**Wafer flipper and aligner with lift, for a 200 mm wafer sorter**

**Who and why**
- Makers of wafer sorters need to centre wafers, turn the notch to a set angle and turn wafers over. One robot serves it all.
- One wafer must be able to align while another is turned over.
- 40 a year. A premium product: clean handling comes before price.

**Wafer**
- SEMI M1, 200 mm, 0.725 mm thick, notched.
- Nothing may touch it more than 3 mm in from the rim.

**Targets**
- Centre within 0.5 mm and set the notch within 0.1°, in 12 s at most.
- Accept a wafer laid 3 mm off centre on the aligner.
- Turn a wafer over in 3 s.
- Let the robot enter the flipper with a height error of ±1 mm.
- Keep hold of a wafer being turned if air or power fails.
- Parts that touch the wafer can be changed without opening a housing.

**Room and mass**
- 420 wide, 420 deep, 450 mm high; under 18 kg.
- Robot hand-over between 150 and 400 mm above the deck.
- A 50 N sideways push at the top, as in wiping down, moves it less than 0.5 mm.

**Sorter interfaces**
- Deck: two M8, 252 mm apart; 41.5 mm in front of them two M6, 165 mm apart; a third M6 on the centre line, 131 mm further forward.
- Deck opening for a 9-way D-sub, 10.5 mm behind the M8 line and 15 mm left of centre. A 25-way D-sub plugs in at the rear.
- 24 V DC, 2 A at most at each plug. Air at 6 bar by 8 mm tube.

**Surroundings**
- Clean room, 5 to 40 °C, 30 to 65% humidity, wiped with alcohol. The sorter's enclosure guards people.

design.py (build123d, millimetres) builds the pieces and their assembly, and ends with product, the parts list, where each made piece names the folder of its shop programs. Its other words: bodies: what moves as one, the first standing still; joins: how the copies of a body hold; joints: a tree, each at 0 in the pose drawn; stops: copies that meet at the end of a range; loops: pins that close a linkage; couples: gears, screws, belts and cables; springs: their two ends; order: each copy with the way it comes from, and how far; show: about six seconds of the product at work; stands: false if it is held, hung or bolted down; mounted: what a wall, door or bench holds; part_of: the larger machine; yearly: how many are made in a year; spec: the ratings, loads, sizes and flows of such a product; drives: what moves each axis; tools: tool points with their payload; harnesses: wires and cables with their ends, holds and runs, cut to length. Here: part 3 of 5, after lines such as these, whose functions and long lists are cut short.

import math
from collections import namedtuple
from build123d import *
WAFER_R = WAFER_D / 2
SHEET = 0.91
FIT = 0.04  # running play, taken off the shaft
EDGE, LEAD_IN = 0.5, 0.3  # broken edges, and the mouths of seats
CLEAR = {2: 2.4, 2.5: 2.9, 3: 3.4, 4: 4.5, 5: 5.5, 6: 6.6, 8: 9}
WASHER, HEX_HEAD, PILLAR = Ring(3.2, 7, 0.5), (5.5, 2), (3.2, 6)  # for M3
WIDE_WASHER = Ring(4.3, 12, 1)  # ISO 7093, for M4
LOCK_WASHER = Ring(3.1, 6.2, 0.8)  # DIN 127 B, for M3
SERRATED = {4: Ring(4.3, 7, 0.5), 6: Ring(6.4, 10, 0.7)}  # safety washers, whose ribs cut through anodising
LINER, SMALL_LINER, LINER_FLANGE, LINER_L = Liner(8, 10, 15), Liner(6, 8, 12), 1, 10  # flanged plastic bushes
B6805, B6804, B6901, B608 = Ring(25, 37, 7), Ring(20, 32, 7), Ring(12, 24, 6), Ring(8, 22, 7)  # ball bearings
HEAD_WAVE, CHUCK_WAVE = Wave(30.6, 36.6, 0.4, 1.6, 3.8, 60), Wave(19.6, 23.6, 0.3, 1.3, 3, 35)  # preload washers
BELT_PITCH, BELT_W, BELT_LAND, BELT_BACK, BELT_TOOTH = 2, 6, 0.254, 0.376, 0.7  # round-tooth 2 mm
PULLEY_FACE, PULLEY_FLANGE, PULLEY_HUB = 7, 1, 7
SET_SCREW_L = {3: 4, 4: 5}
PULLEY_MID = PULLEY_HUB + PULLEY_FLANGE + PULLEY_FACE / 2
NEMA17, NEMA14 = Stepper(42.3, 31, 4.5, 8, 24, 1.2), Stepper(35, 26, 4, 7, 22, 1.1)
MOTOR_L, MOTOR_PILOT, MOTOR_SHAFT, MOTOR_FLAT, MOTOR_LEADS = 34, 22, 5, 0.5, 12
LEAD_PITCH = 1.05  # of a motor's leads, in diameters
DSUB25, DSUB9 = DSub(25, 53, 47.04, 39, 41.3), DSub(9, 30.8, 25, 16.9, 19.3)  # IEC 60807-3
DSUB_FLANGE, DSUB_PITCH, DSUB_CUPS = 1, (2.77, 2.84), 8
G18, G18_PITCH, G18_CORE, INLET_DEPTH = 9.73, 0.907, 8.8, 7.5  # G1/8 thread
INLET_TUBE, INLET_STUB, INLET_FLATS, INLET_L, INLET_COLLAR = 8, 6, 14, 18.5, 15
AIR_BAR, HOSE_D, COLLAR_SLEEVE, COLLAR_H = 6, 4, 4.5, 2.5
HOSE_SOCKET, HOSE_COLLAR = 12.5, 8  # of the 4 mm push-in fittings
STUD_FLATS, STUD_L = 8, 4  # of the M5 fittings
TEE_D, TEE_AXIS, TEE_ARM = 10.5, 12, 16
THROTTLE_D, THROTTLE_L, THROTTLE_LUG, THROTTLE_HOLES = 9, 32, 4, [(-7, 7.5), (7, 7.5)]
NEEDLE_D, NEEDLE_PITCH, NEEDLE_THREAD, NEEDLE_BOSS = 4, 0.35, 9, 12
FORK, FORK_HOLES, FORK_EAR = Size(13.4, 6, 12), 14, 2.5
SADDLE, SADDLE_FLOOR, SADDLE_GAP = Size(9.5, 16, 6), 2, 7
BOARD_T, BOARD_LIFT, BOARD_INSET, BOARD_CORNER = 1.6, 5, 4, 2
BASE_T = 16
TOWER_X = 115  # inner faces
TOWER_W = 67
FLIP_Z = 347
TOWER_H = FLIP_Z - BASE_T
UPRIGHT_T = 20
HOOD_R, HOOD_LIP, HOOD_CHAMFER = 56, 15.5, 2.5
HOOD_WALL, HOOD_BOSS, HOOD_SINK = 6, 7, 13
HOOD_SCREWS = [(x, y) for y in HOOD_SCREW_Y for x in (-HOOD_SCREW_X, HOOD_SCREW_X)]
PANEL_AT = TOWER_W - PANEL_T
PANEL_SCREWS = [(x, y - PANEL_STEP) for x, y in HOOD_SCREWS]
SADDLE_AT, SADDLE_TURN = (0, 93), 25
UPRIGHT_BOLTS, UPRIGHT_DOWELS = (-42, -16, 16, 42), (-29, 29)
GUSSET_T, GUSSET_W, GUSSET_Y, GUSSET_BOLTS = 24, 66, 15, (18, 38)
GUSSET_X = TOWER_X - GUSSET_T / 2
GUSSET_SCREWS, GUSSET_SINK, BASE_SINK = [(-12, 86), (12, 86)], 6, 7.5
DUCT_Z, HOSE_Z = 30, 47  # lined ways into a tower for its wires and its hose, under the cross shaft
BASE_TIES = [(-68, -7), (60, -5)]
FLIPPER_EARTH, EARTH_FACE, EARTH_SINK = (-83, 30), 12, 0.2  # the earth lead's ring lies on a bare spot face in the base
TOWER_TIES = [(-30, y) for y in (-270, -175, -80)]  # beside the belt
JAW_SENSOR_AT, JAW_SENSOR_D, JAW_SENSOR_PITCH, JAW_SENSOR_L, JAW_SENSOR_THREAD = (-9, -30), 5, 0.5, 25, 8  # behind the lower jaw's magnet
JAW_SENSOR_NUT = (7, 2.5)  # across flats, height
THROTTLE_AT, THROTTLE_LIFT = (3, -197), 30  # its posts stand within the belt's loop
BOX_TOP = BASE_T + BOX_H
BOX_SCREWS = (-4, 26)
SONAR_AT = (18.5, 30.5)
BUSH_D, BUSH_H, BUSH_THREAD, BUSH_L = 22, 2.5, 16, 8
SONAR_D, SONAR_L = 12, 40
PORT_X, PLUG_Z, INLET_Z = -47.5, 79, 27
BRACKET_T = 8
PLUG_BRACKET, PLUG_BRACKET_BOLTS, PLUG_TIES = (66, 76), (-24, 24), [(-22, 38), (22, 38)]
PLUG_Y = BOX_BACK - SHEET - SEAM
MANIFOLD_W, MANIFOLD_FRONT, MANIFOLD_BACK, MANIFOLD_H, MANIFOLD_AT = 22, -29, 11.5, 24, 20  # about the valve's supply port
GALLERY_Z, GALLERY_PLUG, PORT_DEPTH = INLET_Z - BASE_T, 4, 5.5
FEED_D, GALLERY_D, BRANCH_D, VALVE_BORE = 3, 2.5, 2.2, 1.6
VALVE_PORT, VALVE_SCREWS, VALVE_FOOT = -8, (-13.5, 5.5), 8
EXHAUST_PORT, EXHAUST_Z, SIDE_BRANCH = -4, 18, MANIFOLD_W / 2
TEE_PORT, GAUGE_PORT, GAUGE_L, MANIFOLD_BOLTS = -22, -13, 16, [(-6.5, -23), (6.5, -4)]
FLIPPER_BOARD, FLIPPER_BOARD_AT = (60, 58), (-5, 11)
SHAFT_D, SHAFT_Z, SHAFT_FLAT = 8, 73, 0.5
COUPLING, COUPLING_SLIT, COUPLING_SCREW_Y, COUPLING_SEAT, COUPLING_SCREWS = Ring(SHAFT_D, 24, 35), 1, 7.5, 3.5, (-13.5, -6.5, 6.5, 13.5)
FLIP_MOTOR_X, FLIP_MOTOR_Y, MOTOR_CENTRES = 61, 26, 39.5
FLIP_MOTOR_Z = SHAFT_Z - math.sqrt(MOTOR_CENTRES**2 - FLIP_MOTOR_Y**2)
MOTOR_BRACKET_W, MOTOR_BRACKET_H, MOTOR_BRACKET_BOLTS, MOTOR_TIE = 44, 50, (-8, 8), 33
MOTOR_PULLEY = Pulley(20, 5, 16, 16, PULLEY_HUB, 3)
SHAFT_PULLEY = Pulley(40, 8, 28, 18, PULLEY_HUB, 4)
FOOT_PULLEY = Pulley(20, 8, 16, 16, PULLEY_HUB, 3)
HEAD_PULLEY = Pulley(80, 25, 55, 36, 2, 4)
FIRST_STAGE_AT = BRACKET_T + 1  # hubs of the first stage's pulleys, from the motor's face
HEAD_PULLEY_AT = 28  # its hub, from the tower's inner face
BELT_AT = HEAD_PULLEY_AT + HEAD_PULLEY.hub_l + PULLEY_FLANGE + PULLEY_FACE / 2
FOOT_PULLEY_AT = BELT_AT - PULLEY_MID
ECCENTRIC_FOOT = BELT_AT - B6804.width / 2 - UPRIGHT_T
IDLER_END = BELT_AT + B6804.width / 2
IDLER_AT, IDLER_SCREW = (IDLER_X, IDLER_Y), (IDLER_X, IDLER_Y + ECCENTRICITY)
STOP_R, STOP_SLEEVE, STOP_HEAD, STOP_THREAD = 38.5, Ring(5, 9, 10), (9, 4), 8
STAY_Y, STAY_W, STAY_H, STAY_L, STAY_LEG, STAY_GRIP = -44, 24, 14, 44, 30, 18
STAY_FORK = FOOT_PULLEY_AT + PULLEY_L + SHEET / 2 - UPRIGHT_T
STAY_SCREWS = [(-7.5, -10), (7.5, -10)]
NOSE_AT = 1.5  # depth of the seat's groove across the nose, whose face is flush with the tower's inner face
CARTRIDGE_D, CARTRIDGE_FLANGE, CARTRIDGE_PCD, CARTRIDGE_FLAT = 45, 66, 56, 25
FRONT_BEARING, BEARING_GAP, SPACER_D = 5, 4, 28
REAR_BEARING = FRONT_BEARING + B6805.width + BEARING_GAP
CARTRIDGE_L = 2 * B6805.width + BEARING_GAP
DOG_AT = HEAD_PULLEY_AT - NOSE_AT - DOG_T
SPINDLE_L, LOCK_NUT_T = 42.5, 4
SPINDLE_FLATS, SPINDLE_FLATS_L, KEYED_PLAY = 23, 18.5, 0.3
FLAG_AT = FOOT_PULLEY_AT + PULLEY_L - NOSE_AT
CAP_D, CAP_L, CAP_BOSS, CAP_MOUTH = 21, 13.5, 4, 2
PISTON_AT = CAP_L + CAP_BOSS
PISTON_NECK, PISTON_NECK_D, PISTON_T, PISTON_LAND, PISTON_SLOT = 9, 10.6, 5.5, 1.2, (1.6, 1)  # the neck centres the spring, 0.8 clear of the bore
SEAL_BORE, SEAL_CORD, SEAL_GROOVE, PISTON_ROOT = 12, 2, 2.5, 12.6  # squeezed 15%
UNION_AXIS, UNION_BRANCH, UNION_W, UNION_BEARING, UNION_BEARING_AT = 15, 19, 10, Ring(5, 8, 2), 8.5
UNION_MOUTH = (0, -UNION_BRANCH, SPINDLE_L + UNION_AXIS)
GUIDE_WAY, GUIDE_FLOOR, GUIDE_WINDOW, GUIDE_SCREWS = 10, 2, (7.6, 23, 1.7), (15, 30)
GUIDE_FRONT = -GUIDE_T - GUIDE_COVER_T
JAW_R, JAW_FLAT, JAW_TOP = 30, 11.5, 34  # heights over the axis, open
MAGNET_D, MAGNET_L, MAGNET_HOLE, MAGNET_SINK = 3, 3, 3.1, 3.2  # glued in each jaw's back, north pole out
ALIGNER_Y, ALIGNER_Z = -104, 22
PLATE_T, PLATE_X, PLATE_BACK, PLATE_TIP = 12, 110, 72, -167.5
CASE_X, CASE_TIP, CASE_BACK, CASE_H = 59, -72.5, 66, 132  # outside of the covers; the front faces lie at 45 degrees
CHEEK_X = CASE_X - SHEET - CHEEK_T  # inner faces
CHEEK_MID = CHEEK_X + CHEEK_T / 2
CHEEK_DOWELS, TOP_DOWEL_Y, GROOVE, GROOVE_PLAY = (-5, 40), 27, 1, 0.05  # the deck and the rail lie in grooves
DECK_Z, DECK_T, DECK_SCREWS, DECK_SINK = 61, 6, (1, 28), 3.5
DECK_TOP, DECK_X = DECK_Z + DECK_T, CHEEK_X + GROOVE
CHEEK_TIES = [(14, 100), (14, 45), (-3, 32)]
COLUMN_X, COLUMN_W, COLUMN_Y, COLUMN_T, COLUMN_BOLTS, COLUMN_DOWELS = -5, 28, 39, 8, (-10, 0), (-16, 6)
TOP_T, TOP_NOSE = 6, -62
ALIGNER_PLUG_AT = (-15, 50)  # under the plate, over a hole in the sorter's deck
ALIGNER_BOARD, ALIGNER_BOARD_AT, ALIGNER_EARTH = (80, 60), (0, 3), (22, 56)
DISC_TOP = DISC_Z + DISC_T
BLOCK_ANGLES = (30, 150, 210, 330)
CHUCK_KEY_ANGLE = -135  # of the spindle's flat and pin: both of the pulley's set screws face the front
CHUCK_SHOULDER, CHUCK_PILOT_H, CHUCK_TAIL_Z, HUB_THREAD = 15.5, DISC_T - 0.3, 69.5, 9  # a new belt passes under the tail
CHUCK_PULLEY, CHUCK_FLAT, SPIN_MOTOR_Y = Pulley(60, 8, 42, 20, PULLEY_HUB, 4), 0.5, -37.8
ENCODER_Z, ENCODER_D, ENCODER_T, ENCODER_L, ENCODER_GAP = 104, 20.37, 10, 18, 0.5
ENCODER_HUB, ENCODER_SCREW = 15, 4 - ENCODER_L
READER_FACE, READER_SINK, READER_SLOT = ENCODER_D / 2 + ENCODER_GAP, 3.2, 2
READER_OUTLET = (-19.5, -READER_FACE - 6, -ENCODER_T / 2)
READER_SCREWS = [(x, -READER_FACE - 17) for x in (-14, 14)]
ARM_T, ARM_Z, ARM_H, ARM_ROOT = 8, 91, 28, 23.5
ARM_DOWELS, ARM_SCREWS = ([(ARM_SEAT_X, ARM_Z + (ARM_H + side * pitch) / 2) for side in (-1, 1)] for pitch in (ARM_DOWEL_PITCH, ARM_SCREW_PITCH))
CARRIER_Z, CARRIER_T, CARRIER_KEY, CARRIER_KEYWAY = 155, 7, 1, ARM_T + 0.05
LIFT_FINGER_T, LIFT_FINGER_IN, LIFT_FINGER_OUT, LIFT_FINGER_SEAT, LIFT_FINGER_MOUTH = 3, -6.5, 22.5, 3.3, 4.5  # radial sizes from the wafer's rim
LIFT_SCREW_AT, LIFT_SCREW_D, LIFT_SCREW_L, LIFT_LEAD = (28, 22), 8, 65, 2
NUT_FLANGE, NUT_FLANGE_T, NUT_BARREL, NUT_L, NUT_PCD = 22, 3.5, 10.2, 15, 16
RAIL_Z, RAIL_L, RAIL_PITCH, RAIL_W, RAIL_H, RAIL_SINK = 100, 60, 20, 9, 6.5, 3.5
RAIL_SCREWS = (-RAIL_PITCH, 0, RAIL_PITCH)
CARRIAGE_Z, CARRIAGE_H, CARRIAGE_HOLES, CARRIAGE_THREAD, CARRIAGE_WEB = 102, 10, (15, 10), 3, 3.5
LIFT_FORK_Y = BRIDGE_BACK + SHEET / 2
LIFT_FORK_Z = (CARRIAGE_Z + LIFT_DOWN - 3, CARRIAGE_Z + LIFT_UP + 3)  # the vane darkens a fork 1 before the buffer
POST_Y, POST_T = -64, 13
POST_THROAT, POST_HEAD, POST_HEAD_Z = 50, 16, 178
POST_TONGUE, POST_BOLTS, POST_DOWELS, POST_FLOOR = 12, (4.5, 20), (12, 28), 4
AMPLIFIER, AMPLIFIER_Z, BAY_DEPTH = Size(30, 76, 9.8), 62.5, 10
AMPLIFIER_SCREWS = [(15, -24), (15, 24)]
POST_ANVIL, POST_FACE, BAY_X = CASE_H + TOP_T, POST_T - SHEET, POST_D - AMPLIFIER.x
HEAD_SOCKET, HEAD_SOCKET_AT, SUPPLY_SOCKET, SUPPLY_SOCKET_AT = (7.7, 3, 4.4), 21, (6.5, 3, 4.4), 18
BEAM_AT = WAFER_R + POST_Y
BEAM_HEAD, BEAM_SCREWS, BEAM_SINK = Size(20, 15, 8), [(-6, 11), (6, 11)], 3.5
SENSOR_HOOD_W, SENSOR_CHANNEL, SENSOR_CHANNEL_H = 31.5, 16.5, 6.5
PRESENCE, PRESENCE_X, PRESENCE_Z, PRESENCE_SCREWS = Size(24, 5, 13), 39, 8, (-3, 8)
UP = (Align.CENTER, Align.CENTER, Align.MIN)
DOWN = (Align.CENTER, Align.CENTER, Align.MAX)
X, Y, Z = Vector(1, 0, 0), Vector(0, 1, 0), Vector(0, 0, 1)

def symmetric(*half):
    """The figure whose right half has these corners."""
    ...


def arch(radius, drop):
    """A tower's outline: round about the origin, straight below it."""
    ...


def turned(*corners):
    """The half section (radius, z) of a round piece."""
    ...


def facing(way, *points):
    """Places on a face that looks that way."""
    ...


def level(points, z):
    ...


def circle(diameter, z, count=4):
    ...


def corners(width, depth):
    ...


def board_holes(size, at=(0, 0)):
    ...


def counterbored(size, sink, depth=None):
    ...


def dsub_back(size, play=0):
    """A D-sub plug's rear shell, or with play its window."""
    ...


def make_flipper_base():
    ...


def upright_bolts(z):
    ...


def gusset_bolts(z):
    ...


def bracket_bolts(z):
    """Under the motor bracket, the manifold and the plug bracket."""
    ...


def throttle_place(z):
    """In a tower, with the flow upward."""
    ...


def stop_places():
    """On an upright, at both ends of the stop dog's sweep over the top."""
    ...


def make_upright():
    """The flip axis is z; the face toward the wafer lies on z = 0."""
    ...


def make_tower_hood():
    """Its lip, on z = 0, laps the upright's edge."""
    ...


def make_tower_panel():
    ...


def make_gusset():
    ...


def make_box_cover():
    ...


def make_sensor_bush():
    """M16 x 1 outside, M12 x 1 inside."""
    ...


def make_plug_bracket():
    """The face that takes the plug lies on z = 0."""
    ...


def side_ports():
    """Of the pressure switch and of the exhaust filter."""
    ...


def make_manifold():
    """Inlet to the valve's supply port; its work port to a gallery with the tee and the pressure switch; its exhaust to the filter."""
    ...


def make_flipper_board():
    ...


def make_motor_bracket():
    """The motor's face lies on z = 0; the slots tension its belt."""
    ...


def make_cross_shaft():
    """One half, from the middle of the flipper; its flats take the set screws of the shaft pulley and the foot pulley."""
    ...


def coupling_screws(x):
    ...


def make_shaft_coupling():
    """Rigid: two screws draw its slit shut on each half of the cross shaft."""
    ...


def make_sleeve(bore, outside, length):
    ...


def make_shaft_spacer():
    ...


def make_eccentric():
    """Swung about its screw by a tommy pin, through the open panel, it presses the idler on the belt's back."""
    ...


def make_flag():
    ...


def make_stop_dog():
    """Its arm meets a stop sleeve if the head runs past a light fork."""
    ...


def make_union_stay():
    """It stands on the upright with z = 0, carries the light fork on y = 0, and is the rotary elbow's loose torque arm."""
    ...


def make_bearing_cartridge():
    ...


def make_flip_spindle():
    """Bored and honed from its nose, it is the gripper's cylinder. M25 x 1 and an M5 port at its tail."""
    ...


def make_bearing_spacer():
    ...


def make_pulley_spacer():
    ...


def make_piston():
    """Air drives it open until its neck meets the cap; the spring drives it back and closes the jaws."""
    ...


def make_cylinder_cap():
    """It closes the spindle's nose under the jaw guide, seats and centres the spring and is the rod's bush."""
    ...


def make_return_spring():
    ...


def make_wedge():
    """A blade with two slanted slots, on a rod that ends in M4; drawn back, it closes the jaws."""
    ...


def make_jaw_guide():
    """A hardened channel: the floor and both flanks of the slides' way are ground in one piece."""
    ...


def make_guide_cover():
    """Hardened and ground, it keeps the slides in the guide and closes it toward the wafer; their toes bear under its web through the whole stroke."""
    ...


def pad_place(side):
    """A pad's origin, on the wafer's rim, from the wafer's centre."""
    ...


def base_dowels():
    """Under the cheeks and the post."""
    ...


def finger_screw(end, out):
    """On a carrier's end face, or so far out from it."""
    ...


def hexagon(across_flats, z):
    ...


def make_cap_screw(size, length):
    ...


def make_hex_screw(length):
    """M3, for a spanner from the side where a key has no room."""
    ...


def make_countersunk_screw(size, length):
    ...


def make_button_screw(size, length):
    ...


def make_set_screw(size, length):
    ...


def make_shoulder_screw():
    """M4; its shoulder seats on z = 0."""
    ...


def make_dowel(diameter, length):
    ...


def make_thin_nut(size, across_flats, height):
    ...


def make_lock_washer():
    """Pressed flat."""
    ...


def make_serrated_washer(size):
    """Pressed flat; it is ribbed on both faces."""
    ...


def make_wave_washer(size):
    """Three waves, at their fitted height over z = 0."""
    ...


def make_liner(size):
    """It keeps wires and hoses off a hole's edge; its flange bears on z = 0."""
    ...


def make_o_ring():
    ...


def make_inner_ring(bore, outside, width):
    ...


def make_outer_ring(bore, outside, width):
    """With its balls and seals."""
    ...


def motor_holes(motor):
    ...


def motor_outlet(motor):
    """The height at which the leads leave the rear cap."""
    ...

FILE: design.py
def make_motor_caps(motor):
    """The flange lies on z = 0; the leads leave toward -y."""
    side, holes, corner, front, _, lead = motor
    with BuildPart() as caps:
        Box(side, side, front, align=DOWN)
        with Locations((0, 0, -MOTOR_L)):
            Box(side, side, front + 1, align=UP)
        chamfer(caps.edges().filter_by(Axis.Z), corner)
        Cylinder(MOTOR_PILOT / 2, 2, align=UP)
        with Locations((0, 0, 2)):
            CounterBoreHole(MOTOR_SHAFT / 2 + 0.1, 4.5, 0.6, front + 1)
        with Locations(*motor_holes(motor)):
            Hole(3 / 2, corner)
        with Locations(*facing(-Z, *[(x, y, -MOTOR_L) for x, y in motor_holes(motor)])):
            Hole((side - holes) / 4, 1.2)  # heads of the case screws
        with Locations((0, -side / 2, motor_outlet(motor))):
            Box(4 * lead + 1.5, 4, lead + 1.5, mode=Mode.SUBTRACT)
    return caps.part


def make_motor_stator(motor):
    with BuildPart() as stator:
        with Locations((0, 0, -motor.front)):
            Box(motor.side, motor.side, MOTOR_L - 2 * motor.front - 1, align=DOWN)
        chamfer(stator.edges().filter_by(Axis.Z), motor.corner)
    return stator.part


def make_motor_shaft(motor):
    """Its flat looks toward +y."""
    with BuildPart() as shaft:
        with Locations((0, 0, motor.shaft)):
            Cylinder(MOTOR_SHAFT / 2, motor.shaft + motor.front - 1.2, align=DOWN)
        chamfer(shaft.edges().group_by(Axis.Z)[-1], 0.3)
        with Locations((0, MOTOR_SHAFT / 2, motor.shaft)):
            Box(MOTOR_SHAFT, 2 * MOTOR_FLAT, 15, align=DOWN, mode=Mode.SUBTRACT)
    return shaft.part


def make_motor_leads(motor):
    with BuildPart() as leads:
        with BuildSketch(Plane.XZ.offset(motor.side / 2 - 2)):
            with Locations((0, motor_outlet(motor))):
                with GridLocations(LEAD_PITCH * motor.lead, 1, 4, 1):
                    Circle(motor.lead / 2)
        extrude(amount=MOTOR_LEADS + 2)
    return leads.part


def make_lift_screw():
    """Tr8 x 2, in one with the motor's shaft."""
    with BuildPart() as screw:
        with Locations((0, 0, 3)):
            Cylinder(MOTOR_SHAFT / 2, NEMA17.front + 1.8, align=DOWN)
            Cylinder(LIFT_SCREW_D / 2, LIFT_SCREW_L - 3, align=UP)
        chamfer(screw.edges().group_by(Axis.Z)[-1], 1)
    return screw.part


def make_lift_nut():
    """The flange bears on z = 0."""
    with BuildPart() as nut:
        Cylinder(NUT_FLANGE / 2, NUT_FLANGE_T, align=DOWN)
        Cylinder(NUT_BARREL / 2, NUT_L - NUT_FLANGE_T, align=UP)
        Hole(LIFT_SCREW_D / 2)
        with Locations(*circle(NUT_PCD, 0)):
            Hole(3.5 / 2)
    return nut.part


def pitch_radius(pulley):
    return pulley.teeth * BELT_PITCH / (2 * math.pi)


def screw_seat(pulley):
    """Diameter and height at which its set screws enter: in the hub, or between the flanges if the hub is too short."""
    if pulley.hub_l > pulley.screw:
        return pulley.hub, pulley.hub_l / 2
    return 2 * (pitch_radius(pulley) - BELT_LAND), pulley.hub_l + PULLEY_FLANGE + PULLEY_FACE / 2


def make_pulley(size):
    """The hub's end lies on z = 0; its set screws lie along x and y."""
    teeth, bore, flange, hub, hub_l, screw = size
    tip, (seat, seat_z) = pitch_radius(size) - BELT_LAND, screw_seat(size)
    with BuildPart() as pulley:
        with BuildSketch(Plane.XY.offset(hub_l + PULLEY_FLANGE)):
            Circle(tip)
            with PolarLocations(tip, teeth):
                Polygon((0.3, 0.68), (-0.75, 0.45), (-0.75, -0.45), (0.3, -0.68), align=None, mode=Mode.SUBTRACT)
        extrude(amount=PULLEY_FACE)
        with Locations((0, 0, hub_l), (0, 0, hub_l + PULLEY_FLANGE + PULLEY_FACE)):
            Cylinder(flange / 2, PULLEY_FLANGE, align=UP)
        Cylinder(hub / 2, hub_l, align=UP)
        Hole(bore / 2)
        with Locations(*hub_screws(Location(), seat, z=seat_z)):
            Hole(screw / 2, seat / 2)
    return pulley.part


def hub_screws(hub, diameter, flat=0, z=PULLEY_HUB / 2):
    """Where a hub's two set screws meet that diameter; the first bears on the flat, if the shaft has one."""
    return [hub * facing(way, way * (diameter / 2 - sunk) + Z * z)[0] for way, sunk in ((X, flat), (Y, 0))]


def make_belt(*wheels):
    """Anticlockwise round (x, y, pitch radius); a negative radius is an idler on its back."""
    def point(wheel, angle, out):
        return Vector(wheel[0], wheel[1]) + Vector(math.cos(angle), math.sin(angle)) * (wheel[2] + out)

    pairs = list(zip(wheels, wheels[1:] + wheels[:1]))
    normals = [math.atan2(b[1] - a[1], b[0] - a[0]) - math.acos((a[2] - b[2]) / math.dist(a[:2], b[:2])) for a, b in pairs]
    laps = []  # each wheel's wrap, and the run to the next
    for k, (wheel, following) in enumerate(pairs):
        wrap = (normals[k] - normals[k - 1]) % math.copysign(math.tau, wheel[2])
        laps.append((wheel, normals[k - 1], wrap, point(following, normals[k], 0) - point(wheel, normals[k], 0)))
    length = sum(wrap * wheel[2] + run.length for wheel, _, wrap, run in laps)

    def along(s, out):
        for wheel, start, wrap, run in laps:
            if s <= wrap * wheel[2]:
                return point(wheel, start + s / wheel[2], out)
            s -= wrap * wheel[2]
            if s <= run.length:
                return point(wheel, start + wrap, out) + run.normalized() * s
            s -= run.length

    teeth = round(length / BELT_PITCH)
    tooth = ((-0.6, 0), (-0.35, BELT_TOOTH), (0.35, BELT_TOOTH), (0.6, 0))
    inside = Wire.make_polygon([along((k + 0.5) * length / teeth + s, -BELT_LAND - depth) for k in range(teeth) for s, depth in tooth])
    with BuildLine() as back:
        for wheel, start, wrap, run in laps:
            arc = ThreePointArc(*[point(wheel, start + wrap * share, BELT_BACK) for share in (0, 0.5, 1)])
            Line(arc @ 1, arc @ 1 + run)
    with BuildPart() as belt:
        extrude(Pos(0, 0, -BELT_W / 2) * Face(back.wire(), [inside]), BELT_W, dir=Z)
    return belt.part


def rail_section(play):
    """Miniature rail 9, standing on y = 0."""
    wide, waist = RAIL_W / 2 + play, 3.7 + play
    return symmetric((wide, -play), (wide, 2.9), (waist, 3.8), (waist, 4.4), (wide, 5.2), (wide, RAIL_H + play))


def make_lift_rail():
    """Along y, its underside on z = 0."""
    with BuildPart() as rail:
        extrude(Plane.XZ * rail_section(0), RAIL_L / 2, both=True)
        with Locations(*level([(0, y) for y in RAIL_SCREWS], RAIL_H)):
            CounterBoreHole(3.5 / 2, 3, RAIL_SINK)
    return rail.part


def make_lift_carriage():
    with BuildPart() as carriage:
        with Locations((0, 0, 2)):
            Box(20, 18.9, 8, align=UP)
            Box(19.4, 28.9, 7.6, align=UP)
        extrude(Plane.XZ * rail_section(0.05), 15, both=True, mode=Mode.SUBTRACT)
        with Locations(*level(corners(*CARRIAGE_HOLES), CARRIAGE_H)):
            Hole(3 / 2, CARRIAGE_THREAD)
    return carriage.part


def make_encoder_ring():
    """Its back lies on z = 0, its hub below."""
    with BuildPart() as ring:
        Cylinder(ENCODER_D / 2, ENCODER_T, align=DOWN)
        Cylinder(ENCODER_HUB / 2, ENCODER_L, align=DOWN)
        Hole(CHUCK_PULLEY.bore / 2)
        with Locations(*hub_screws(Location(), ENCODER_HUB, z=ENCODER_SCREW)):
            Hole(3 / 2, ENCODER_HUB / 2)
    return ring.part


def make_encoder_reader():
    """About the ring's axis, its foot on z = 0; the cable leaves toward -x."""
    with BuildPart() as reader:
        with Locations((0, -READER_FACE)):
            Box(35, 25, ENCODER_T, align=(Align.CENTER, Align.MAX, Align.MAX))
        fillet(reader.edges().filter_by(Axis.Z), 1.5)
        for width, depth in ((CLEAR[3], ENCODER_T), (5.8, READER_SINK)):  # the slots set the air gap
            with BuildSketch(Plane.XY.offset(-ENCODER_T)):
                with Locations(*READER_SCREWS):
                    SlotCenterToCenter(READER_SLOT, width, rotation=90)
            extrude(amount=depth, mode=Mode.SUBTRACT)
        with Locations(*facing(-X, READER_OUTLET)):
            Cylinder(2.5, 2, align=DOWN)
    return reader.part


def make_light_fork():
    """It stands on z = 0; a vane passes along y through its gap of 5."""
    with BuildPart() as fork:
        Box(*FORK, align=UP)
        Box(6, FORK_HOLES + 6, FORK_EAR, align=UP)
        with Locations((0, 0, 4.5)):
            Box(5, 6, 8, align=UP, mode=Mode.SUBTRACT)
        with GridLocations(1, FORK_HOLES, 1, 2):
            Hole(1.1)
    return fork.part


def dsub_cups(pins):
    """The ends of a plug's solder cups, from pin 1."""
    along, across = DSUB_PITCH
    return [Pos((k - (count - 1) / 2) * along, side * across / 2, -DSUB_CUPS) for side, count in ((1, pins // 2 + 1), (-1, pins // 2)) for k in range(count)]


def make_dsub(size):
    """Panel plug; the back of its flange lies on z = 0."""
    pins, flange, locks, shell, _ = size
    with BuildPart() as plug:
        with BuildSketch():
            RectangleRounded(flange, 12.5, 1)
            with GridLocations(locks, 1, 2, 1):
                Circle(1.6, mode=Mode.SUBTRACT)
        extrude(amount=DSUB_FLANGE)
        extrude(symmetric((shell / 2 - 0.8, -4.6, 2.5), (shell / 2 + 0.8, 4.6, 2.5)), DSUB_FLANGE + 6)
        extrude(Plane.XY.offset(DSUB_FLANGE) * symmetric((shell / 2 - 1.1, -4.2, 2.1), (shell / 2 + 0.3, 4.2, 2.1)), 6, mode=Mode.SUBTRACT)
        extrude(dsub_back(size), -5)
        with Locations(*dsub_cups(pins)):
            Cylinder(0.5, DSUB_CUPS + DSUB_FLANGE + 5, align=UP)
            Cylinder(0.8, DSUB_CUPS, align=UP)
    return plug.part


def make_screw_lock():
    with BuildPart() as lock:
        extrude(hexagon(4.75, 0), 5)
        Cylinder(3 / 2, 6, align=DOWN)
        with Locations((0, 0, 5)):
            Hole(1.2, 4)
    return lock.part


def make_wafer_sensor():
    """M12 x 1; its face lies on z = 0."""
    with BuildPart() as sensor:
        Cylinder(SONAR_D / 2, SONAR_L, align=DOWN)
        chamfer(sensor.edges().filter_by(GeomType.CIRCLE), 0.8)
    return sensor.part


def make_jaw_sensor():
    """Linear Hall sensor M5 x 0.5; its face lies on z = 0. The jaw's magnet gives it about 98 mT open, 18 clamped on a wafer and 12 empty."""
    with BuildPart() as sensor:
        Cylinder(JAW_SENSOR_D / 2, JAW_SENSOR_L, align=UP)
        chamfer(sensor.edges().filter_by(GeomType.CIRCLE), LEAD_IN)
    return sensor.part


def make_magnet():
    with BuildPart() as magnet:
        Cylinder(MAGNET_D / 2, MAGNET_L, align=UP)
        chamfer(magnet.edges().filter_by(GeomType.CIRCLE), 0.15)
    return magnet.part


def push_in(tube, depth):
    """A fitting's socket, with the groove that takes its collar's barb."""
    bore, sleeve, barb, low = tube / 2, tube / 2 + 0.6, tube / 2 + 1, -COLLAR_SLEEVE
    with BuildPart() as socket:
        revolve(turned((0, -depth), (bore, -depth), (bore, low), (barb, low), (barb, low + 1), (sleeve, low + 1), (sleeve, 0), (0, 0)))
    return socket.part


def make_air_inlet():
    """Straight push-in fitting; its shoulder lies on z = 0."""
    with BuildPart() as fitting:
        extrude(hexagon(INLET_FLATS, 0), 4.5)
        Cylinder(INLET_FLATS / 2 - 0.1, INLET_L, align=UP)
        Cylinder(G18 / 2, INLET_STUB, align=DOWN)
        Hole(2.5)
        with Locations((0, 0, INLET_L)):
            add(push_in(INLET_TUBE, INLET_L - 2), mode=Mode.SUBTRACT)
    return fitting.part


def tee_mouths():
    return [facing(X * side, (side * TEE_ARM, 0, TEE_AXIS))[0] for side in (1, -1)]


def make_tee_stud():
    """Its shoulder lies on z = 0."""
    with BuildPart() as stud:
        extrude(hexagon(STUD_FLATS, 0), 4)
        Cylinder(5 / 2, STUD_L, align=DOWN)
        Cylinder(5 / 2, 8, align=UP)
        Hole(GALLERY_D / 2)
    return stud.part


def make_tee_body():
    with BuildPart() as tee:
        with Locations((0, 0, TEE_AXIS)):
            Cylinder(TEE_D / 2, 2 * TEE_ARM, rotation=(0, 90, 0))
            Cylinder(TEE_D / 2 - 0.5, TEE_AXIS - 4, align=DOWN)
            Cylinder(1.5, 2 * TEE_ARM, rotation=(0, 90, 0), mode=Mode.SUBTRACT)
        with Locations(*facing(-Z, (0, 0, 0))):
            CounterBoreHole(GALLERY_D / 2, 5 / 2, 8, TEE_AXIS)
        with Locations(*tee_mouths()):
            add(push_in(HOSE_D, HOSE_SOCKET), mode=Mode.SUBTRACT)
    return tee.part


def make_collar(tube, diameter):
    """Pressed, it frees the tube; the fitting's mouth lies on z = 0."""
    bore, sleeve, low = tube / 2 + 0.1, tube / 2 + 0.6, -COLLAR_SLEEVE
    with BuildPart() as collar:
        revolve(turned((bore, low), (tube / 2 + 1, low), (tube / 2 + 1, low + 1), (sleeve, low + 1), (sleeve, 1),
                       (diameter / 2, 1), (diameter / 2, COLLAR_H, 0.5), (bore + 0.6, COLLAR_H), (bore, COLLAR_H - 0.6)))
    return collar.part


def throttle_mouths():
    """In and out."""
    return [facing(X * side, (side * THROTTLE_L / 2, 0, THROTTLE_D / 2))[0] for side in (-1, 1)]


def needle_place():
    return facing(Y, (0, NEEDLE_BOSS, THROTTLE_D / 2))[0]


def make_throttle_body():
    """It meters the air along x both ways, so that the jaws close softly and lower the wafer as they open; its lug lies on z = 0."""
    with BuildPart() as body:
        extrude(symmetric((11, 0), (11, 11, 3.5)), THROTTLE_LUG)
        extrude(Plane.YZ * Pos(0, THROTTLE_D / 2) * arch(THROTTLE_D / 2, THROTTLE_D / 2), THROTTLE_L / 2, both=True)
        with Locations(needle_place()):
            Cylinder(3.5, NEEDLE_BOSS, align=DOWN)
            Hole(NEEDLE_D / 2, NEEDLE_BOSS + 1.5)
        with Locations(*throttle_mouths()):
            add(push_in(HOSE_D, HOSE_SOCKET), mode=Mode.SUBTRACT)
            Hole(GALLERY_D / 2, THROTTLE_L / 2)
        with Locations(*THROTTLE_HOLES):
            Hole(1.6)
    return body.part


def make_throttle_needle():
    """With its knob, and the lock nut that keeps the setting; the nut bears on z = 0."""
    with BuildPart() as needle:
        revolve(turned((0, 0.5 - NEEDLE_BOSS), (0.5, 0.5 - NEEDLE_BOSS), (1, -NEEDLE_THREAD), (NEEDLE_D / 2, -NEEDLE_THREAD), (NEEDLE_D / 2, 5),
                       (3, 5), (3, 9, EDGE), (0, 9)))
        extrude(hexagon(6, 0), 2)
    return needle.part


def make_exhaust_filter():
    """A sintered cap on an M5 stud; its shoulder lies on z = 0."""
    with BuildPart() as silencer:
        extrude(hexagon(STUD_FLATS, 0), 3)
        revolve(turned((0, -STUD_L), (5 / 2, -STUD_L), (5 / 2, 3), (3.6, 3), (2.8, 15, 1), (0, 15)))
        with Locations(*facing(-Z, (0, 0, -STUD_L))):
            Hole(GALLERY_D / 2, STUD_L + 13.5)
    return silencer.part


def make_gallery_plug():
    """M3; its sealing ring bears on z = 0."""
    with BuildPart() as plug:
        Cylinder(3 / 2, 3, align=DOWN)
        Cylinder(2.4, 0.5, align=UP)
        extrude(hexagon(5, 0.5), 2)
    return plug.part


def make_union_stem():
    """The turning half of the rotary elbow; its shoulder lies on z = 0."""
    with BuildPart() as stem:
        extrude(hexagon(STUD_FLATS, 0), 6)
        Cylinder(5 / 2, STUD_L, align=DOWN)
        Cylinder(5 / 2, 12, align=UP)
        with Locations((0, 0, UNION_BEARING_AT)):
            Cylinder(UNION_BEARING.outside / 2, UNION_BEARING.width)  # the ball bearing that carries the standing half
        Hole(1)
    return stem.part


def make_union_elbow():
    """The standing half; its 4 mm socket looks toward -y."""
    with BuildPart() as elbow:
        with Locations((0, 0, 6.1)):
            Cylinder(UNION_W / 2, UNION_AXIS - 6, align=UP, rotation=(0, 0, -90))
        extrude(Plane.XY.offset(UNION_AXIS) * arch(UNION_W / 2, UNION_BRANCH), UNION_W / 2, both=True)
        with Locations(*facing(-Y, (0, 0, UNION_AXIS))):
            Cylinder(1, UNION_BRANCH, align=UP, mode=Mode.SUBTRACT)
        with Locations(*facing(-Y, (0, -UNION_BRANCH, UNION_AXIS))):
            add(push_in(HOSE_D, HOSE_SOCKET), mode=Mode.SUBTRACT)
        Hole(2.53, UNION_AXIS + 1.5)
        with Locations((0, 0, UNION_BEARING_AT)):
            Cylinder((UNION_BEARING.outside + FIT) / 2, UNION_BEARING.width + FIT, mode=Mode.SUBTRACT)
    return elbow.part


def make_valve():
    """10 mm sub-base valve; its supply port lies at the origin."""
    with BuildPart() as valve:
        with Locations((sum(VALVE_SCREWS) / 2, 0)):
            Box(24, 10, VALVE_FOOT, align=UP)
            Box(13, 10, 30, align=UP)
        with Locations(*[(x, 0) for x in VALVE_SCREWS]):
            Hole(1.1)
        with Locations((0, 0), (VALVE_PORT, 0)):
            Hole(VALVE_BORE / 2, 5)
        with Locations((EXHAUST_PORT, 0)):
            Hole(VALVE_BORE / 2, 2)
        with Locations(*facing(X, (0, 0, 4))):
            Cylinder(0.7, -VALVE_PORT, align=DOWN, mode=Mode.SUBTRACT)
    return valve.part


def make_pressure_switch():
    with BuildPart() as switch:
        extrude(hexagon(10, 0), 4)
        Cylinder(4.9, GAUGE_L, align=UP)
        Cylinder(5 / 2, STUD_L, align=DOWN)
        Hole(0.75, 4)
    return switch.part


def make_amplifier():
    """Its back lies on x = 0; display and keys look toward +x under a lid."""
    depth, length, thick = AMPLIFIER
    with BuildPart() as amplifier:
        Box(depth, length, thick, align=(Align.MIN, Align.CENTER, Align.CENTER))
        chamfer(amplifier.edges().group_by(Axis.X)[-1], 0.6)
        with Locations((depth, 2)):
            Box(1, 29, 7, mode=Mode.SUBTRACT)
        with Locations((depth, -13.5), (depth, 17.5)):
            Box(1, 0.6, thick, mode=Mode.SUBTRACT)
        with Locations(*AMPLIFIER_SCREWS):
            Hole(2.5 / 2)
        with Locations((SUPPLY_SOCKET_AT, -length / 2)):
            Box(*SUPPLY_SOCKET, align=(Align.CENTER, Align.MIN, Align.CENTER), mode=Mode.SUBTRACT)  # JST GH 4
        with Locations((HEAD_SOCKET_AT, length / 2)):
            Box(*HEAD_SOCKET, align=(Align.CENTER, Align.MAX, Align.CENTER), mode=Mode.SUBTRACT)  # JST GH 5
    return amplifier.part

def make_beam_head():
    """Emitter or receiver of the light band; its window lies on y = 0."""
    with BuildPart() as head:
        Box(*BEAM_HEAD, align=(Align.CENTER, Align.MIN, Align.MIN))
        with Locations((0, 0, BEAM_HEAD.z / 2)):
            Box(12, 1, 3, mode=Mode.SUBTRACT)
        with Locations(*level(BEAM_SCREWS, BEAM_HEAD.z)):
            counterbored(2.5, BEAM_SINK)
    return head.part


def make_presence_sensor():
    """Its back lies on y = 0, and it looks toward -y."""
    with BuildPart() as sensor:
        Box(*PRESENCE, align=(Align.CENTER, Align.MAX, Align.CENTER))
        with Locations((-8.5, -PRESENCE.y)):
            Box(4, 1, 9, mode=Mode.SUBTRACT)
        with Locations(*facing(-Y, *[(x, 0, 0) for x in PRESENCE_SCREWS])):
            Hole(1.1)
    return sensor.part


def make_tie_saddle():
    with BuildPart() as saddle:
        Box(*SADDLE, align=UP)
        fillet(saddle.edges().filter_by(Axis.Z), 1.5)
        with Locations((0, 0, SADDLE_FLOOR)):
            Box(10, SADDLE_GAP, 5, align=UP, mode=Mode.SUBTRACT)
            Box(5, 17, 2.2, align=UP, mode=Mode.SUBTRACT)
        Hole(1.6)
    return saddle.part


# ================================================================ places
QUARTER = Rot(Z=90)
TOWERS = [Rot(Z=turn) * Pos(TOWER_X, 0, FLIP_Z) * Plane.YZ.location for turn in (0, 180)]  # right, left; z points outward, y up
HEADS = [tower * Pos(0, 0, NOSE_AT) for tower in TOWERS]
HEAD_KEYS = [HEADS[0], HEADS[1] * Rot(Z=180)]  # the right flag marks 0 degrees and the left 180
JAWS = [head * Rot(Z=turn) for head in HEADS for turn in (0, 180)]  # upper, lower
BARS = [Pos(0, 0, FLIP_Z) * Rot(Z=turn) * Rot(X=over) * Pos(0, 0, -JAW_FLAT) for turn in (0, 180) for over in (180, 0)]
FORK_ENDS = (-1, -1, 1, 1)  # the end of each bar that has the fork pad: in front below, behind above
FORK_PADS = [bar * pad_place(end) for bar, end in zip(BARS, FORK_ENDS)]
TOOTH_PADS = [bar * pad_place(-end) for bar, end in zip(BARS, FORK_ENDS)]
FLIP_FORKS = [tower * Plane((0, STAY_Y, UPRIGHT_T + STAY_FORK), x_dir=Z, z_dir=Y).location for tower in TOWERS]
CROSS = Pos(0, SHAFT_Z - FLIP_Z, 0)  # the cross shaft in a tower
SHAFT_JOINT = Plane((0, 0, SHAFT_Z), x_dir=Z, z_dir=X).location
FLIP_MOTOR = Pos(FLIP_MOTOR_X, FLIP_MOTOR_Y, FLIP_MOTOR_Z) * Plane.YZ.location
FIRST_STAGE = FLIP_MOTOR * Pos(0, 0, FIRST_STAGE_AT)
TO_SHAFT = (-FLIP_MOTOR_Y, SHAFT_Z - FLIP_MOTOR_Z)
MANIFOLD = Pos(PORT_X, MANIFOLD_AT, BASE_T)
INLET = MANIFOLD * facing(Y, (0, MANIFOLD_BACK, GALLERY_Z))[0]
GAUGE, EXHAUST = (MANIFOLD * port for port in side_ports())
VALVE = MANIFOLD * Pos(0, 0, MANIFOLD_H) * QUARTER
TEE = MANIFOLD * Pos(0, TEE_PORT, MANIFOLD_H)
FLIPPER_PLUG = Plane((PORT_X, PLUG_Y, PLUG_Z), x_dir=-X, z_dir=Y).location
PLUG_FOOT = FLIPPER_PLUG * Pos(0, BASE_T - PLUG_Z, 0)
ALIGNER = Pos(0, ALIGNER_Y, ALIGNER_Z)
ALIGNER_PLUG = ALIGNER * Pos(*ALIGNER_PLUG_AT, -PLATE_T) * Rot(X=180)
CHUCK_KEY = ALIGNER * Rot(Z=CHUCK_KEY_ANGLE)
SPIN_MOTOR = ALIGNER * Pos(0, SPIN_MOTOR_Y, DECK_Z) * Rot(Z=-135)
LIFT_MOTOR = ALIGNER * Pos(*LIFT_SCREW_AT, DECK_Z) * Rot(Z=-90)
RAIL = ALIGNER * Pos(0, COLUMN_Y, 0) * Plane.XZ.location
LIFT_FORKS = [ALIGNER * Pos(-CHEEK_X, LIFT_FORK_Y, z) * Plane.YZ.location for z in LIFT_FORK_Z]
LIFT_SIDES = [ALIGNER * Rot(Z=turn) for turn in (0, 180)]
FINGER_SEATS = [side * Pos(0, 0, CARRIER_Z) * finger_screw(end, LIFT_FINGER_T) for side in LIFT_SIDES for end in (-1, 1)]
BLOCKS = [ALIGNER * Rot(Z=angle) * Pos(WAFER_R, 0, DISC_TOP) for angle in BLOCK_ANGLES]
POST = ALIGNER * Plane((POST_T / 2, POST_Y, 0), x_dir=-Y, z_dir=-X).location
BAY = POST * Pos(BAY_X, AMPLIFIER_Z, POST_FACE - BAY_DEPTH + AMPLIFIER.z / 2)
EMITTER = POST * Pos(BEAM_AT, POST_HEAD_Z, POST_FLOOR)
RECEIVER = POST * Pos(BEAM_AT, CASE_H + TOP_T, POST_FLOOR) * Rot(Z=180)
PRESENCE_SEAT = POST * Pos(PRESENCE_X, POST_HEAD_Z + SENSOR_CHANNEL_H + PRESENCE.y, POST_T + PRESENCE_Z)
BOARD_FEET = level(board_holes(FLIPPER_BOARD, FLIPPER_BOARD_AT), BASE_T) + [ALIGNER * p for p in level(board_holes(ALIGNER_BOARD, ALIGNER_BOARD_AT), 0)]
THROTTLES = [tower * throttle_place(UPRIGHT_T + THROTTLE_LIFT) for tower in TOWERS]
UNION_MOUTHS = [head * facing(-Y, UNION_MOUTH)[0] for head in HEADS]
EARTHS = [Pos(*FLIPPER_EARTH, BASE_T - EARTH_SINK), ALIGNER * Pos(ALIGNER_EARTH) * Rot(Z=180)]  # the leads leave along x
DOWELS = {  # by the piece that they are pressed into
    "Aligner base-1": base_dowels(),
    "Right cheek-1": level([(CHEEK_MID, TOP_DOWEL_Y)], CASE_H),
    "Left cheek-1": level([(-CHEEK_MID, TOP_DOWEL_Y)], CASE_H),
    "Lift column-1": facing(-Z, *[(x, COLUMN_Y + COLUMN_T / 2, DECK_TOP) for x in COLUMN_DOWELS]),
    "Lift bridge-1": facing(-Y, *[(side * x, ARM_T / 2, z) for side in (1, -1) for x, z in ARM_DOWELS]),
}
SET_SCREWS = {  # their tips, by thread and by the hub that they hold
    3: {"Motor pulley-1": hub_screws(FIRST_STAGE * QUARTER, MOTOR_SHAFT, MOTOR_FLAT),
        **{f"Foot pulley-{k}": hub_screws(tower * CROSS * Pos(0, 0, FOOT_PULLEY_AT) * QUARTER, SHAFT_D, SHAFT_FLAT) for k, tower in enumerate(TOWERS, 1)},
        "Motor pulley-2": hub_screws(SPIN_MOTOR * Pos(0, 0, CHUCK_TAIL_Z - DECK_Z), MOTOR_SHAFT, MOTOR_FLAT),
        "Encoder ring-1": hub_screws(CHUCK_KEY, CHUCK_PULLEY.bore, CHUCK_FLAT, ENCODER_Z + ENCODER_SCREW)},
    4: {"Shaft pulley-1": hub_screws(FIRST_STAGE * Pos(*TO_SHAFT, 0) * QUARTER, SHAFT_D, SHAFT_FLAT),
        **{f"Head pulley-{k}": hub_screws(tower * QUARTER, B6805.bore, (B6805.bore - SPINDLE_FLATS) / 2, BELT_AT) for k, tower in enumerate(TOWERS, 1)},
        "Chuck pulley-1": hub_screws(CHUCK_KEY * Pos(0, 0, CHUCK_TAIL_Z), CHUCK_PULLEY.bore, CHUCK_FLAT)},
}
SADDLES = {  # what is tied to one lies along its x
    "ledge": Pos(*SADDLE_AT, BASE_T) * Rot(Z=SADDLE_TURN),
    **{f"{side} floor": Pos(*at, BASE_T) for side, at in zip(("left", "right"), BASE_TIES)},
    **{f"plug bracket {n}": PLUG_FOOT * Pos(*at, -BRACKET_T) * Rot(X=180) * QUARTER for n, at in enumerate(PLUG_TIES, 1)},
    "motor bracket": FLIP_MOTOR * Plane((-MOTOR_BRACKET_W / 2, BASE_T + MOTOR_TIE - FLIP_MOTOR_Z, BRACKET_T / 2), x_dir=Z, z_dir=-X).location,
    **{f"{side} tower {n}": tower * Pos(*at, UPRIGHT_T) * QUARTER for side, tower in zip(("right", "left"), TOWERS) for n, at in enumerate(TOWER_TIES, 1)},
    **{f"cheek {n}": ALIGNER * Plane((-CHEEK_X, *at), x_dir=Z, z_dir=X).location for n, at in enumerate(CHEEK_TIES, 1)},
}


def placed(piece, frames, *places):
    """A copy at each place in each frame."""
    return [frame * place * piece for frame in frames for place in places or [Location()]]


if __name__ == "__main__":
    assembly = Compound(children=[
        Location() * make_flipper_base(),  # Flipper base-1
        *placed(make_upright(), TOWERS),  # Upright
        *placed(make_dowel(5, 16), TOWERS, *facing(Y, *[(x, -TOWER_H - 8, UPRIGHT_T / 2) for x in UPRIGHT_DOWELS])),  # Upright dowel
        *placed(make_serrated_washer(SERRATED[6]), upright_bolts(BASE_SINK) + gusset_bolts(BASE_SINK)),  # Base washer
        *placed(make_cap_screw(6, 20), upright_bolts(BASE_SINK) + gusset_bolts(BASE_SINK), Pos(0, 0, SERRATED[6].width)),  # Base bolt
        *placed(make_gusset(), level([(GUSSET_X, 0), (-GUSSET_X, 0)], BASE_T)),  # Gusset
        *placed(make_cap_screw(5, 25), TOWERS, *level([(y, z - FLIP_Z) for y, z in GUSSET_SCREWS], UPRIGHT_T - GUSSET_SINK)),  # Gusset screw
        *placed(make_tower_hood(), TOWERS, Pos(0, 0, HOOD_LIP)),  # Tower hood
        *placed(make_cap_screw(4, 40), TOWERS, *level(HOOD_SCREWS, PANEL_AT - HOOD_SINK)),  # Hood screw
        *placed(make_tower_panel(), TOWERS, Pos(0, 0, PANEL_AT)),  # Tower panel
        *placed(make_countersunk_screw(2.5, 8), TOWERS, *level(PANEL_SCREWS, TOWER_W)),  # Panel screw
        *placed(make_tie_saddle(), SADDLES.values()),  # Tie saddle
        *placed(make_button_screw(3, 8), SADDLES.values(), Pos(0, 0, SADDLE_FLOOR)),  # Saddle screw
        *placed(make_liner(LINER), [tower * Pos(0, z - FLIP_Z) for tower in TOWERS for z in (DUCT_Z, HOSE_Z)],
                Pos(0, 0, UPRIGHT_T), Pos(0, 0, -GUSSET_T) * Rot(X=180)),  # Duct liner
        *placed(make_lock_washer(), EARTHS),  # Earth washer
        *placed(make_cap_screw(3, 6), EARTHS, Pos(0, 0, LOCK_WASHER.width)),  # Earth screw

        Pos(0, 0, BASE_T) * make_box_cover(),  # Box cover-1
        *placed(make_button_screw(4, 8), level([(x, y) for x in (GUSSET_X, -GUSSET_X) for y in BOX_SCREWS], BOX_TOP)),  # Box screw
        Pos(*SONAR_AT, BOX_TOP) * make_sensor_bush(),  # Sensor bush-1
        Pos(*SONAR_AT, BOX_TOP - SHEET - LOCK_NUT_T) * make_thin_nut(BUSH_THREAD, 19, LOCK_NUT_T),  # Bush nut-1
        Pos(*SONAR_AT, BOX_TOP + BUSH_H) * make_wafer_sensor(),  # Wafer sensor-1
        Pos(*SONAR_AT, BOX_TOP - BUSH_L - LOCK_NUT_T) * make_thin_nut(SONAR_D, 15, LOCK_NUT_T),  # Wafer sensor nut-1
        PLUG_FOOT * make_plug_bracket(),  # Plug bracket-1
        FLIPPER_PLUG * make_dsub(DSUB25),  # Flipper plug-1
        *placed(make_screw_lock(), [FLIPPER_PLUG], *level([(-DSUB25.locks / 2, 0), (DSUB25.locks / 2, 0)], DSUB_FLANGE)),  # Screw lock
        *placed(make_serrated_washer(SERRATED[4]), bracket_bolts(BASE_SINK)),  # Bracket washer
        *placed(make_cap_screw(4, 16), bracket_bolts(BASE_SINK), Pos(0, 0, SERRATED[4].width)),  # Bracket bolt
        MANIFOLD * make_manifold(),  # Manifold-1
        INLET * make_air_inlet(),  # Air inlet-1
        INLET * Pos(0, 0, INLET_L) * make_collar(INLET_TUBE, INLET_COLLAR),  # Inlet collar-1
        TEE * make_tee_stud(),  # Tee stud-1
        TEE * make_tee_body(),  # Tee body-1
        *placed(make_collar(HOSE_D, HOSE_COLLAR), [TEE], *tee_mouths()),  # Tee collar
        MANIFOLD * facing(-Y, (0, MANIFOLD_FRONT, GALLERY_Z))[0] * make_gallery_plug(),  # Gallery plug-1
        EXHAUST * make_exhaust_filter(),  # Exhaust filter-1
        GAUGE * make_pressure_switch(),  # Pressure switch-1
        VALVE * make_valve(),  # Valve-1
        *placed(make_cap_screw(2, 12), [VALVE], *level([(x, 0) for x in VALVE_SCREWS], VALVE_FOOT)),  # Valve screw
        *placed(make_sleeve(*PILLAR, THROTTLE_LIFT), THROTTLES, *level(THROTTLE_HOLES, -THROTTLE_LIFT)),  # Throttle post
        *placed(make_throttle_body(), THROTTLES),  # Throttle body
        *placed(make_throttle_needle(), THROTTLES, needle_place()),  # Throttle needle
        *placed(make_collar(HOSE_D, HOSE_COLLAR), THROTTLES, *throttle_mouths()),  # Throttle collar
        *placed(make_cap_screw(3, 40), THROTTLES, *level(THROTTLE_HOLES, THROTTLE_LUG)),  # Throttle screw
        Pos(*FLIPPER_BOARD_AT, BASE_T + BOARD_LIFT) * make_flipper_board(),  # Flipper board-1
        *placed(make_sleeve(*PILLAR, BOARD_LIFT), BOARD_FEET),  # Board spacer
        *placed(make_hex_screw(12), BOARD_FEET, Pos(0, 0, BOARD_LIFT + BOARD_T)),  # Board screw

        FLIP_MOTOR * Pos(0, BASE_T - FLIP_MOTOR_Z, 0) * make_motor_bracket(),  # Motor bracket-1
        FLIP_MOTOR * Rot(Z=-90) * make_motor_caps(NEMA17),  # Flip motor case-1
        FLIP_MOTOR * make_motor_stator(NEMA17),  # Flip motor stator-1
        FLIP_MOTOR * Rot(Z=-90) * make_motor_leads(NEMA17),  # Flip motor leads-1
        FLIP_MOTOR * make_motor_shaft(NEMA17),  # Flip motor shaft-1
        *placed(make_hex_screw(12), [FLIP_MOTOR], *level(motor_holes(NEMA17), BRACKET_T + WASHER.width)),  # Flip motor screw
        *placed(make_sleeve(*WASHER), [FLIP_MOTOR], *level(motor_holes(NEMA17), BRACKET_T)),  # Motor washer
        FIRST_STAGE * QUARTER * make_pulley(MOTOR_PULLEY),  # Motor pulley-1
        FIRST_STAGE * Pos(*TO_SHAFT, 0) * QUARTER * make_pulley(SHAFT_PULLEY),  # Shaft pulley-1
        FIRST_STAGE * Pos(0, 0, PULLEY_MID) * make_belt((0, 0, pitch_radius(MOTOR_PULLEY)), (*TO_SHAFT, pitch_radius(SHAFT_PULLEY))),  # Motor belt-1
        *placed(make_cross_shaft(), TOWERS, CROSS * Pos(0, 0, -TOWER_X)),  # Cross shaft
        SHAFT_JOINT * make_shaft_coupling(),  # Shaft coupling-1
        *placed(make_cap_screw(3, 10), [SHAFT_JOINT], *coupling_screws(COUPLING_SEAT)),  # Coupling screw
        *placed(make_inner_ring(*B608), TOWERS, CROSS * Pos(0, 0, UPRIGHT_T - B608.width)),  # Shaft bearing inner
        *placed(make_outer_ring(*B608), TOWERS, CROSS * Pos(0, 0, UPRIGHT_T - B608.width)),  # Shaft bearing outer
        *placed(make_shaft_spacer(), TOWERS, CROSS * Pos(0, 0, UPRIGHT_T)),  # Shaft spacer
        *placed(make_pulley(FOOT_PULLEY), TOWERS, CROSS * Pos(0, 0, FOOT_PULLEY_AT) * QUARTER),  # Foot pulley
        *placed(make_pulley(HEAD_PULLEY), TOWERS, Pos(0, 0, HEAD_PULLEY_AT) * QUARTER),  # Head pulley
        *placed(make_belt((0, SHAFT_Z - FLIP_Z, pitch_radius(FOOT_PULLEY)), (*IDLER_AT, -B6804.outside / 2 - BELT_BACK), (0, 0, pitch_radius(HEAD_PULLEY))),
                TOWERS, Pos(0, 0, BELT_AT)),  # Tower belt
        *placed(make_eccentric(), TOWERS, Pos(*IDLER_AT, UPRIGHT_T)),  # Eccentric
        *placed(make_inner_ring(*B6804), TOWERS, Pos(*IDLER_AT, UPRIGHT_T + ECCENTRIC_FOOT)),  # Idler inner
        *placed(make_outer_ring(*B6804), TOWERS, Pos(*IDLER_AT, UPRIGHT_T + ECCENTRIC_FOOT)),  # Idler outer
        *placed(make_sleeve(*WIDE_WASHER), TOWERS, Pos(*IDLER_SCREW, IDLER_END)),  # Idler washer
        *placed(make_cap_screw(4, 25), TOWERS, Pos(*IDLER_SCREW, IDLER_END + WIDE_WASHER.width)),  # Eccentric screw
        *placed(make_set_screw(3, SET_SCREW_L[3]), sum(SET_SCREWS[3].values(), []), Pos(0, 0, SET_SCREW_L[3])),  # Small set screw
        *placed(make_set_screw(4, SET_SCREW_L[4]), sum(SET_SCREWS[4].values(), []), Pos(0, 0, SET_SCREW_L[4])),  # Large set screw
        *placed(make_flag(), HEAD_KEYS, Pos(0, 0, FLAG_AT)),  # Flag
        *placed(make_stop_dog(), HEAD_KEYS, Pos(0, 0, DOG_AT)),  # Stop dog
        *placed(make_sleeve(*STOP_SLEEVE), TOWERS, *stop_places()),  # Stop sleeve
        *placed(make_shoulder_screw(), TOWERS, *stop_places()),  # Stop screw
        *placed(make_union_stay(), TOWERS, Pos(0, STAY_Y, UPRIGHT_T)),  # Union stay
        *placed(make_cap_screw(3, 25), TOWERS, *level([(x, STAY_Y + y) for x, y in STAY_SCREWS], UPRIGHT_T + STAY_GRIP)),  # Stay screw
        *placed(make_light_fork(), FLIP_FORKS + LIFT_FORKS),  # Light fork
        *placed(make_cap_screw(2, 6), FLIP_FORKS + LIFT_FORKS, *level([(0, -FORK_HOLES / 2), (0, FORK_HOLES / 2)], FORK_EAR)),  # Fork screw
        *placed(make_jaw_sensor(), TOWERS, Pos(JAW_SENSOR_AT)),  # Jaw sensor
        *placed(make_thin_nut(JAW_SENSOR_D, *JAW_SENSOR_NUT), TOWERS, Pos(*JAW_SENSOR_AT, UPRIGHT_T)),  # Sensor nut

        *placed(make_bearing_cartridge(), HEADS, Pos(0, 0, FRONT_BEARING)),  # Bearing cartridge
        *placed(make_countersunk_screw(3, 12), HEADS, *circle(CARTRIDGE_PCD, FRONT_BEARING + CARTRIDGE_L)),  # Cartridge screw
        *placed(make_inner_ring(*B6805), HEADS, Pos(0, 0, FRONT_BEARING), Pos(0, 0, REAR_BEARING)),  # Head bearing inner
        *placed(make_outer_ring(*B6805), HEADS, Pos(0, 0, FRONT_BEARING), Pos(0, 0, REAR_BEARING)),  # Head bearing outer
        *placed(make_wave_washer(HEAD_WAVE), HEADS, Pos(0, 0, FRONT_BEARING + B6805.width)),  # Head wave washer
        *placed(make_flip_spindle(), HEADS),  # Flip spindle
        *placed(make_bearing_spacer(), HEADS, Pos(0, 0, REAR_BEARING - BEARING_GAP)),  # Bearing spacer
        *placed(make_pulley_spacer(), HEADS, Pos(0, 0, REAR_BEARING + B6805.width)),  # Pulley spacer
        *placed(make_thin_nut(B6805.bore, 30, LOCK_NUT_T), HEADS, Pos(0, 0, FLAG_AT + SHEET)),  # Spindle nut
        *placed(make_wedge(), HEADS),  # Wedge
        *placed(make_cylinder_cap(), HEADS),  # Cylinder cap
        *placed(make_return_spring(), HEADS, Pos(0, 0, CAP_L)),  # Return spring
        *placed(make_piston(), HEADS, Pos(0, 0, PISTON_AT)),  # Piston
        *placed(make_o_ring(), HEADS, Pos(0, 0, PISTON_AT + PISTON_NECK + PISTON_LAND + SEAL_GROOVE / 2)),  # Piston seal
        *placed(make_union_stem(), HEADS, Pos(0, 0, SPINDLE_L)),  # Union stem
        *placed(make_union_elbow(), HEADS, Pos(0, 0, SPINDLE_L)),  # Union elbow
        *placed(make_collar(HOSE_D, HOSE_COLLAR), UNION_MOUTHS),  # Union collar
        *placed(make_jaw_guide(), HEADS),  # Jaw guide
        *placed(make_guide_cover(), HEADS, Pos(0, 0, GUIDE_FRONT)),  # Guide cover
        *placed(make_cap_screw(2.5, 12), HEADS, *facing(-Z, *[(x, y, GUIDE_FRONT) for x, y in corners(*GUIDE_SCREWS)])),  # Guide screw
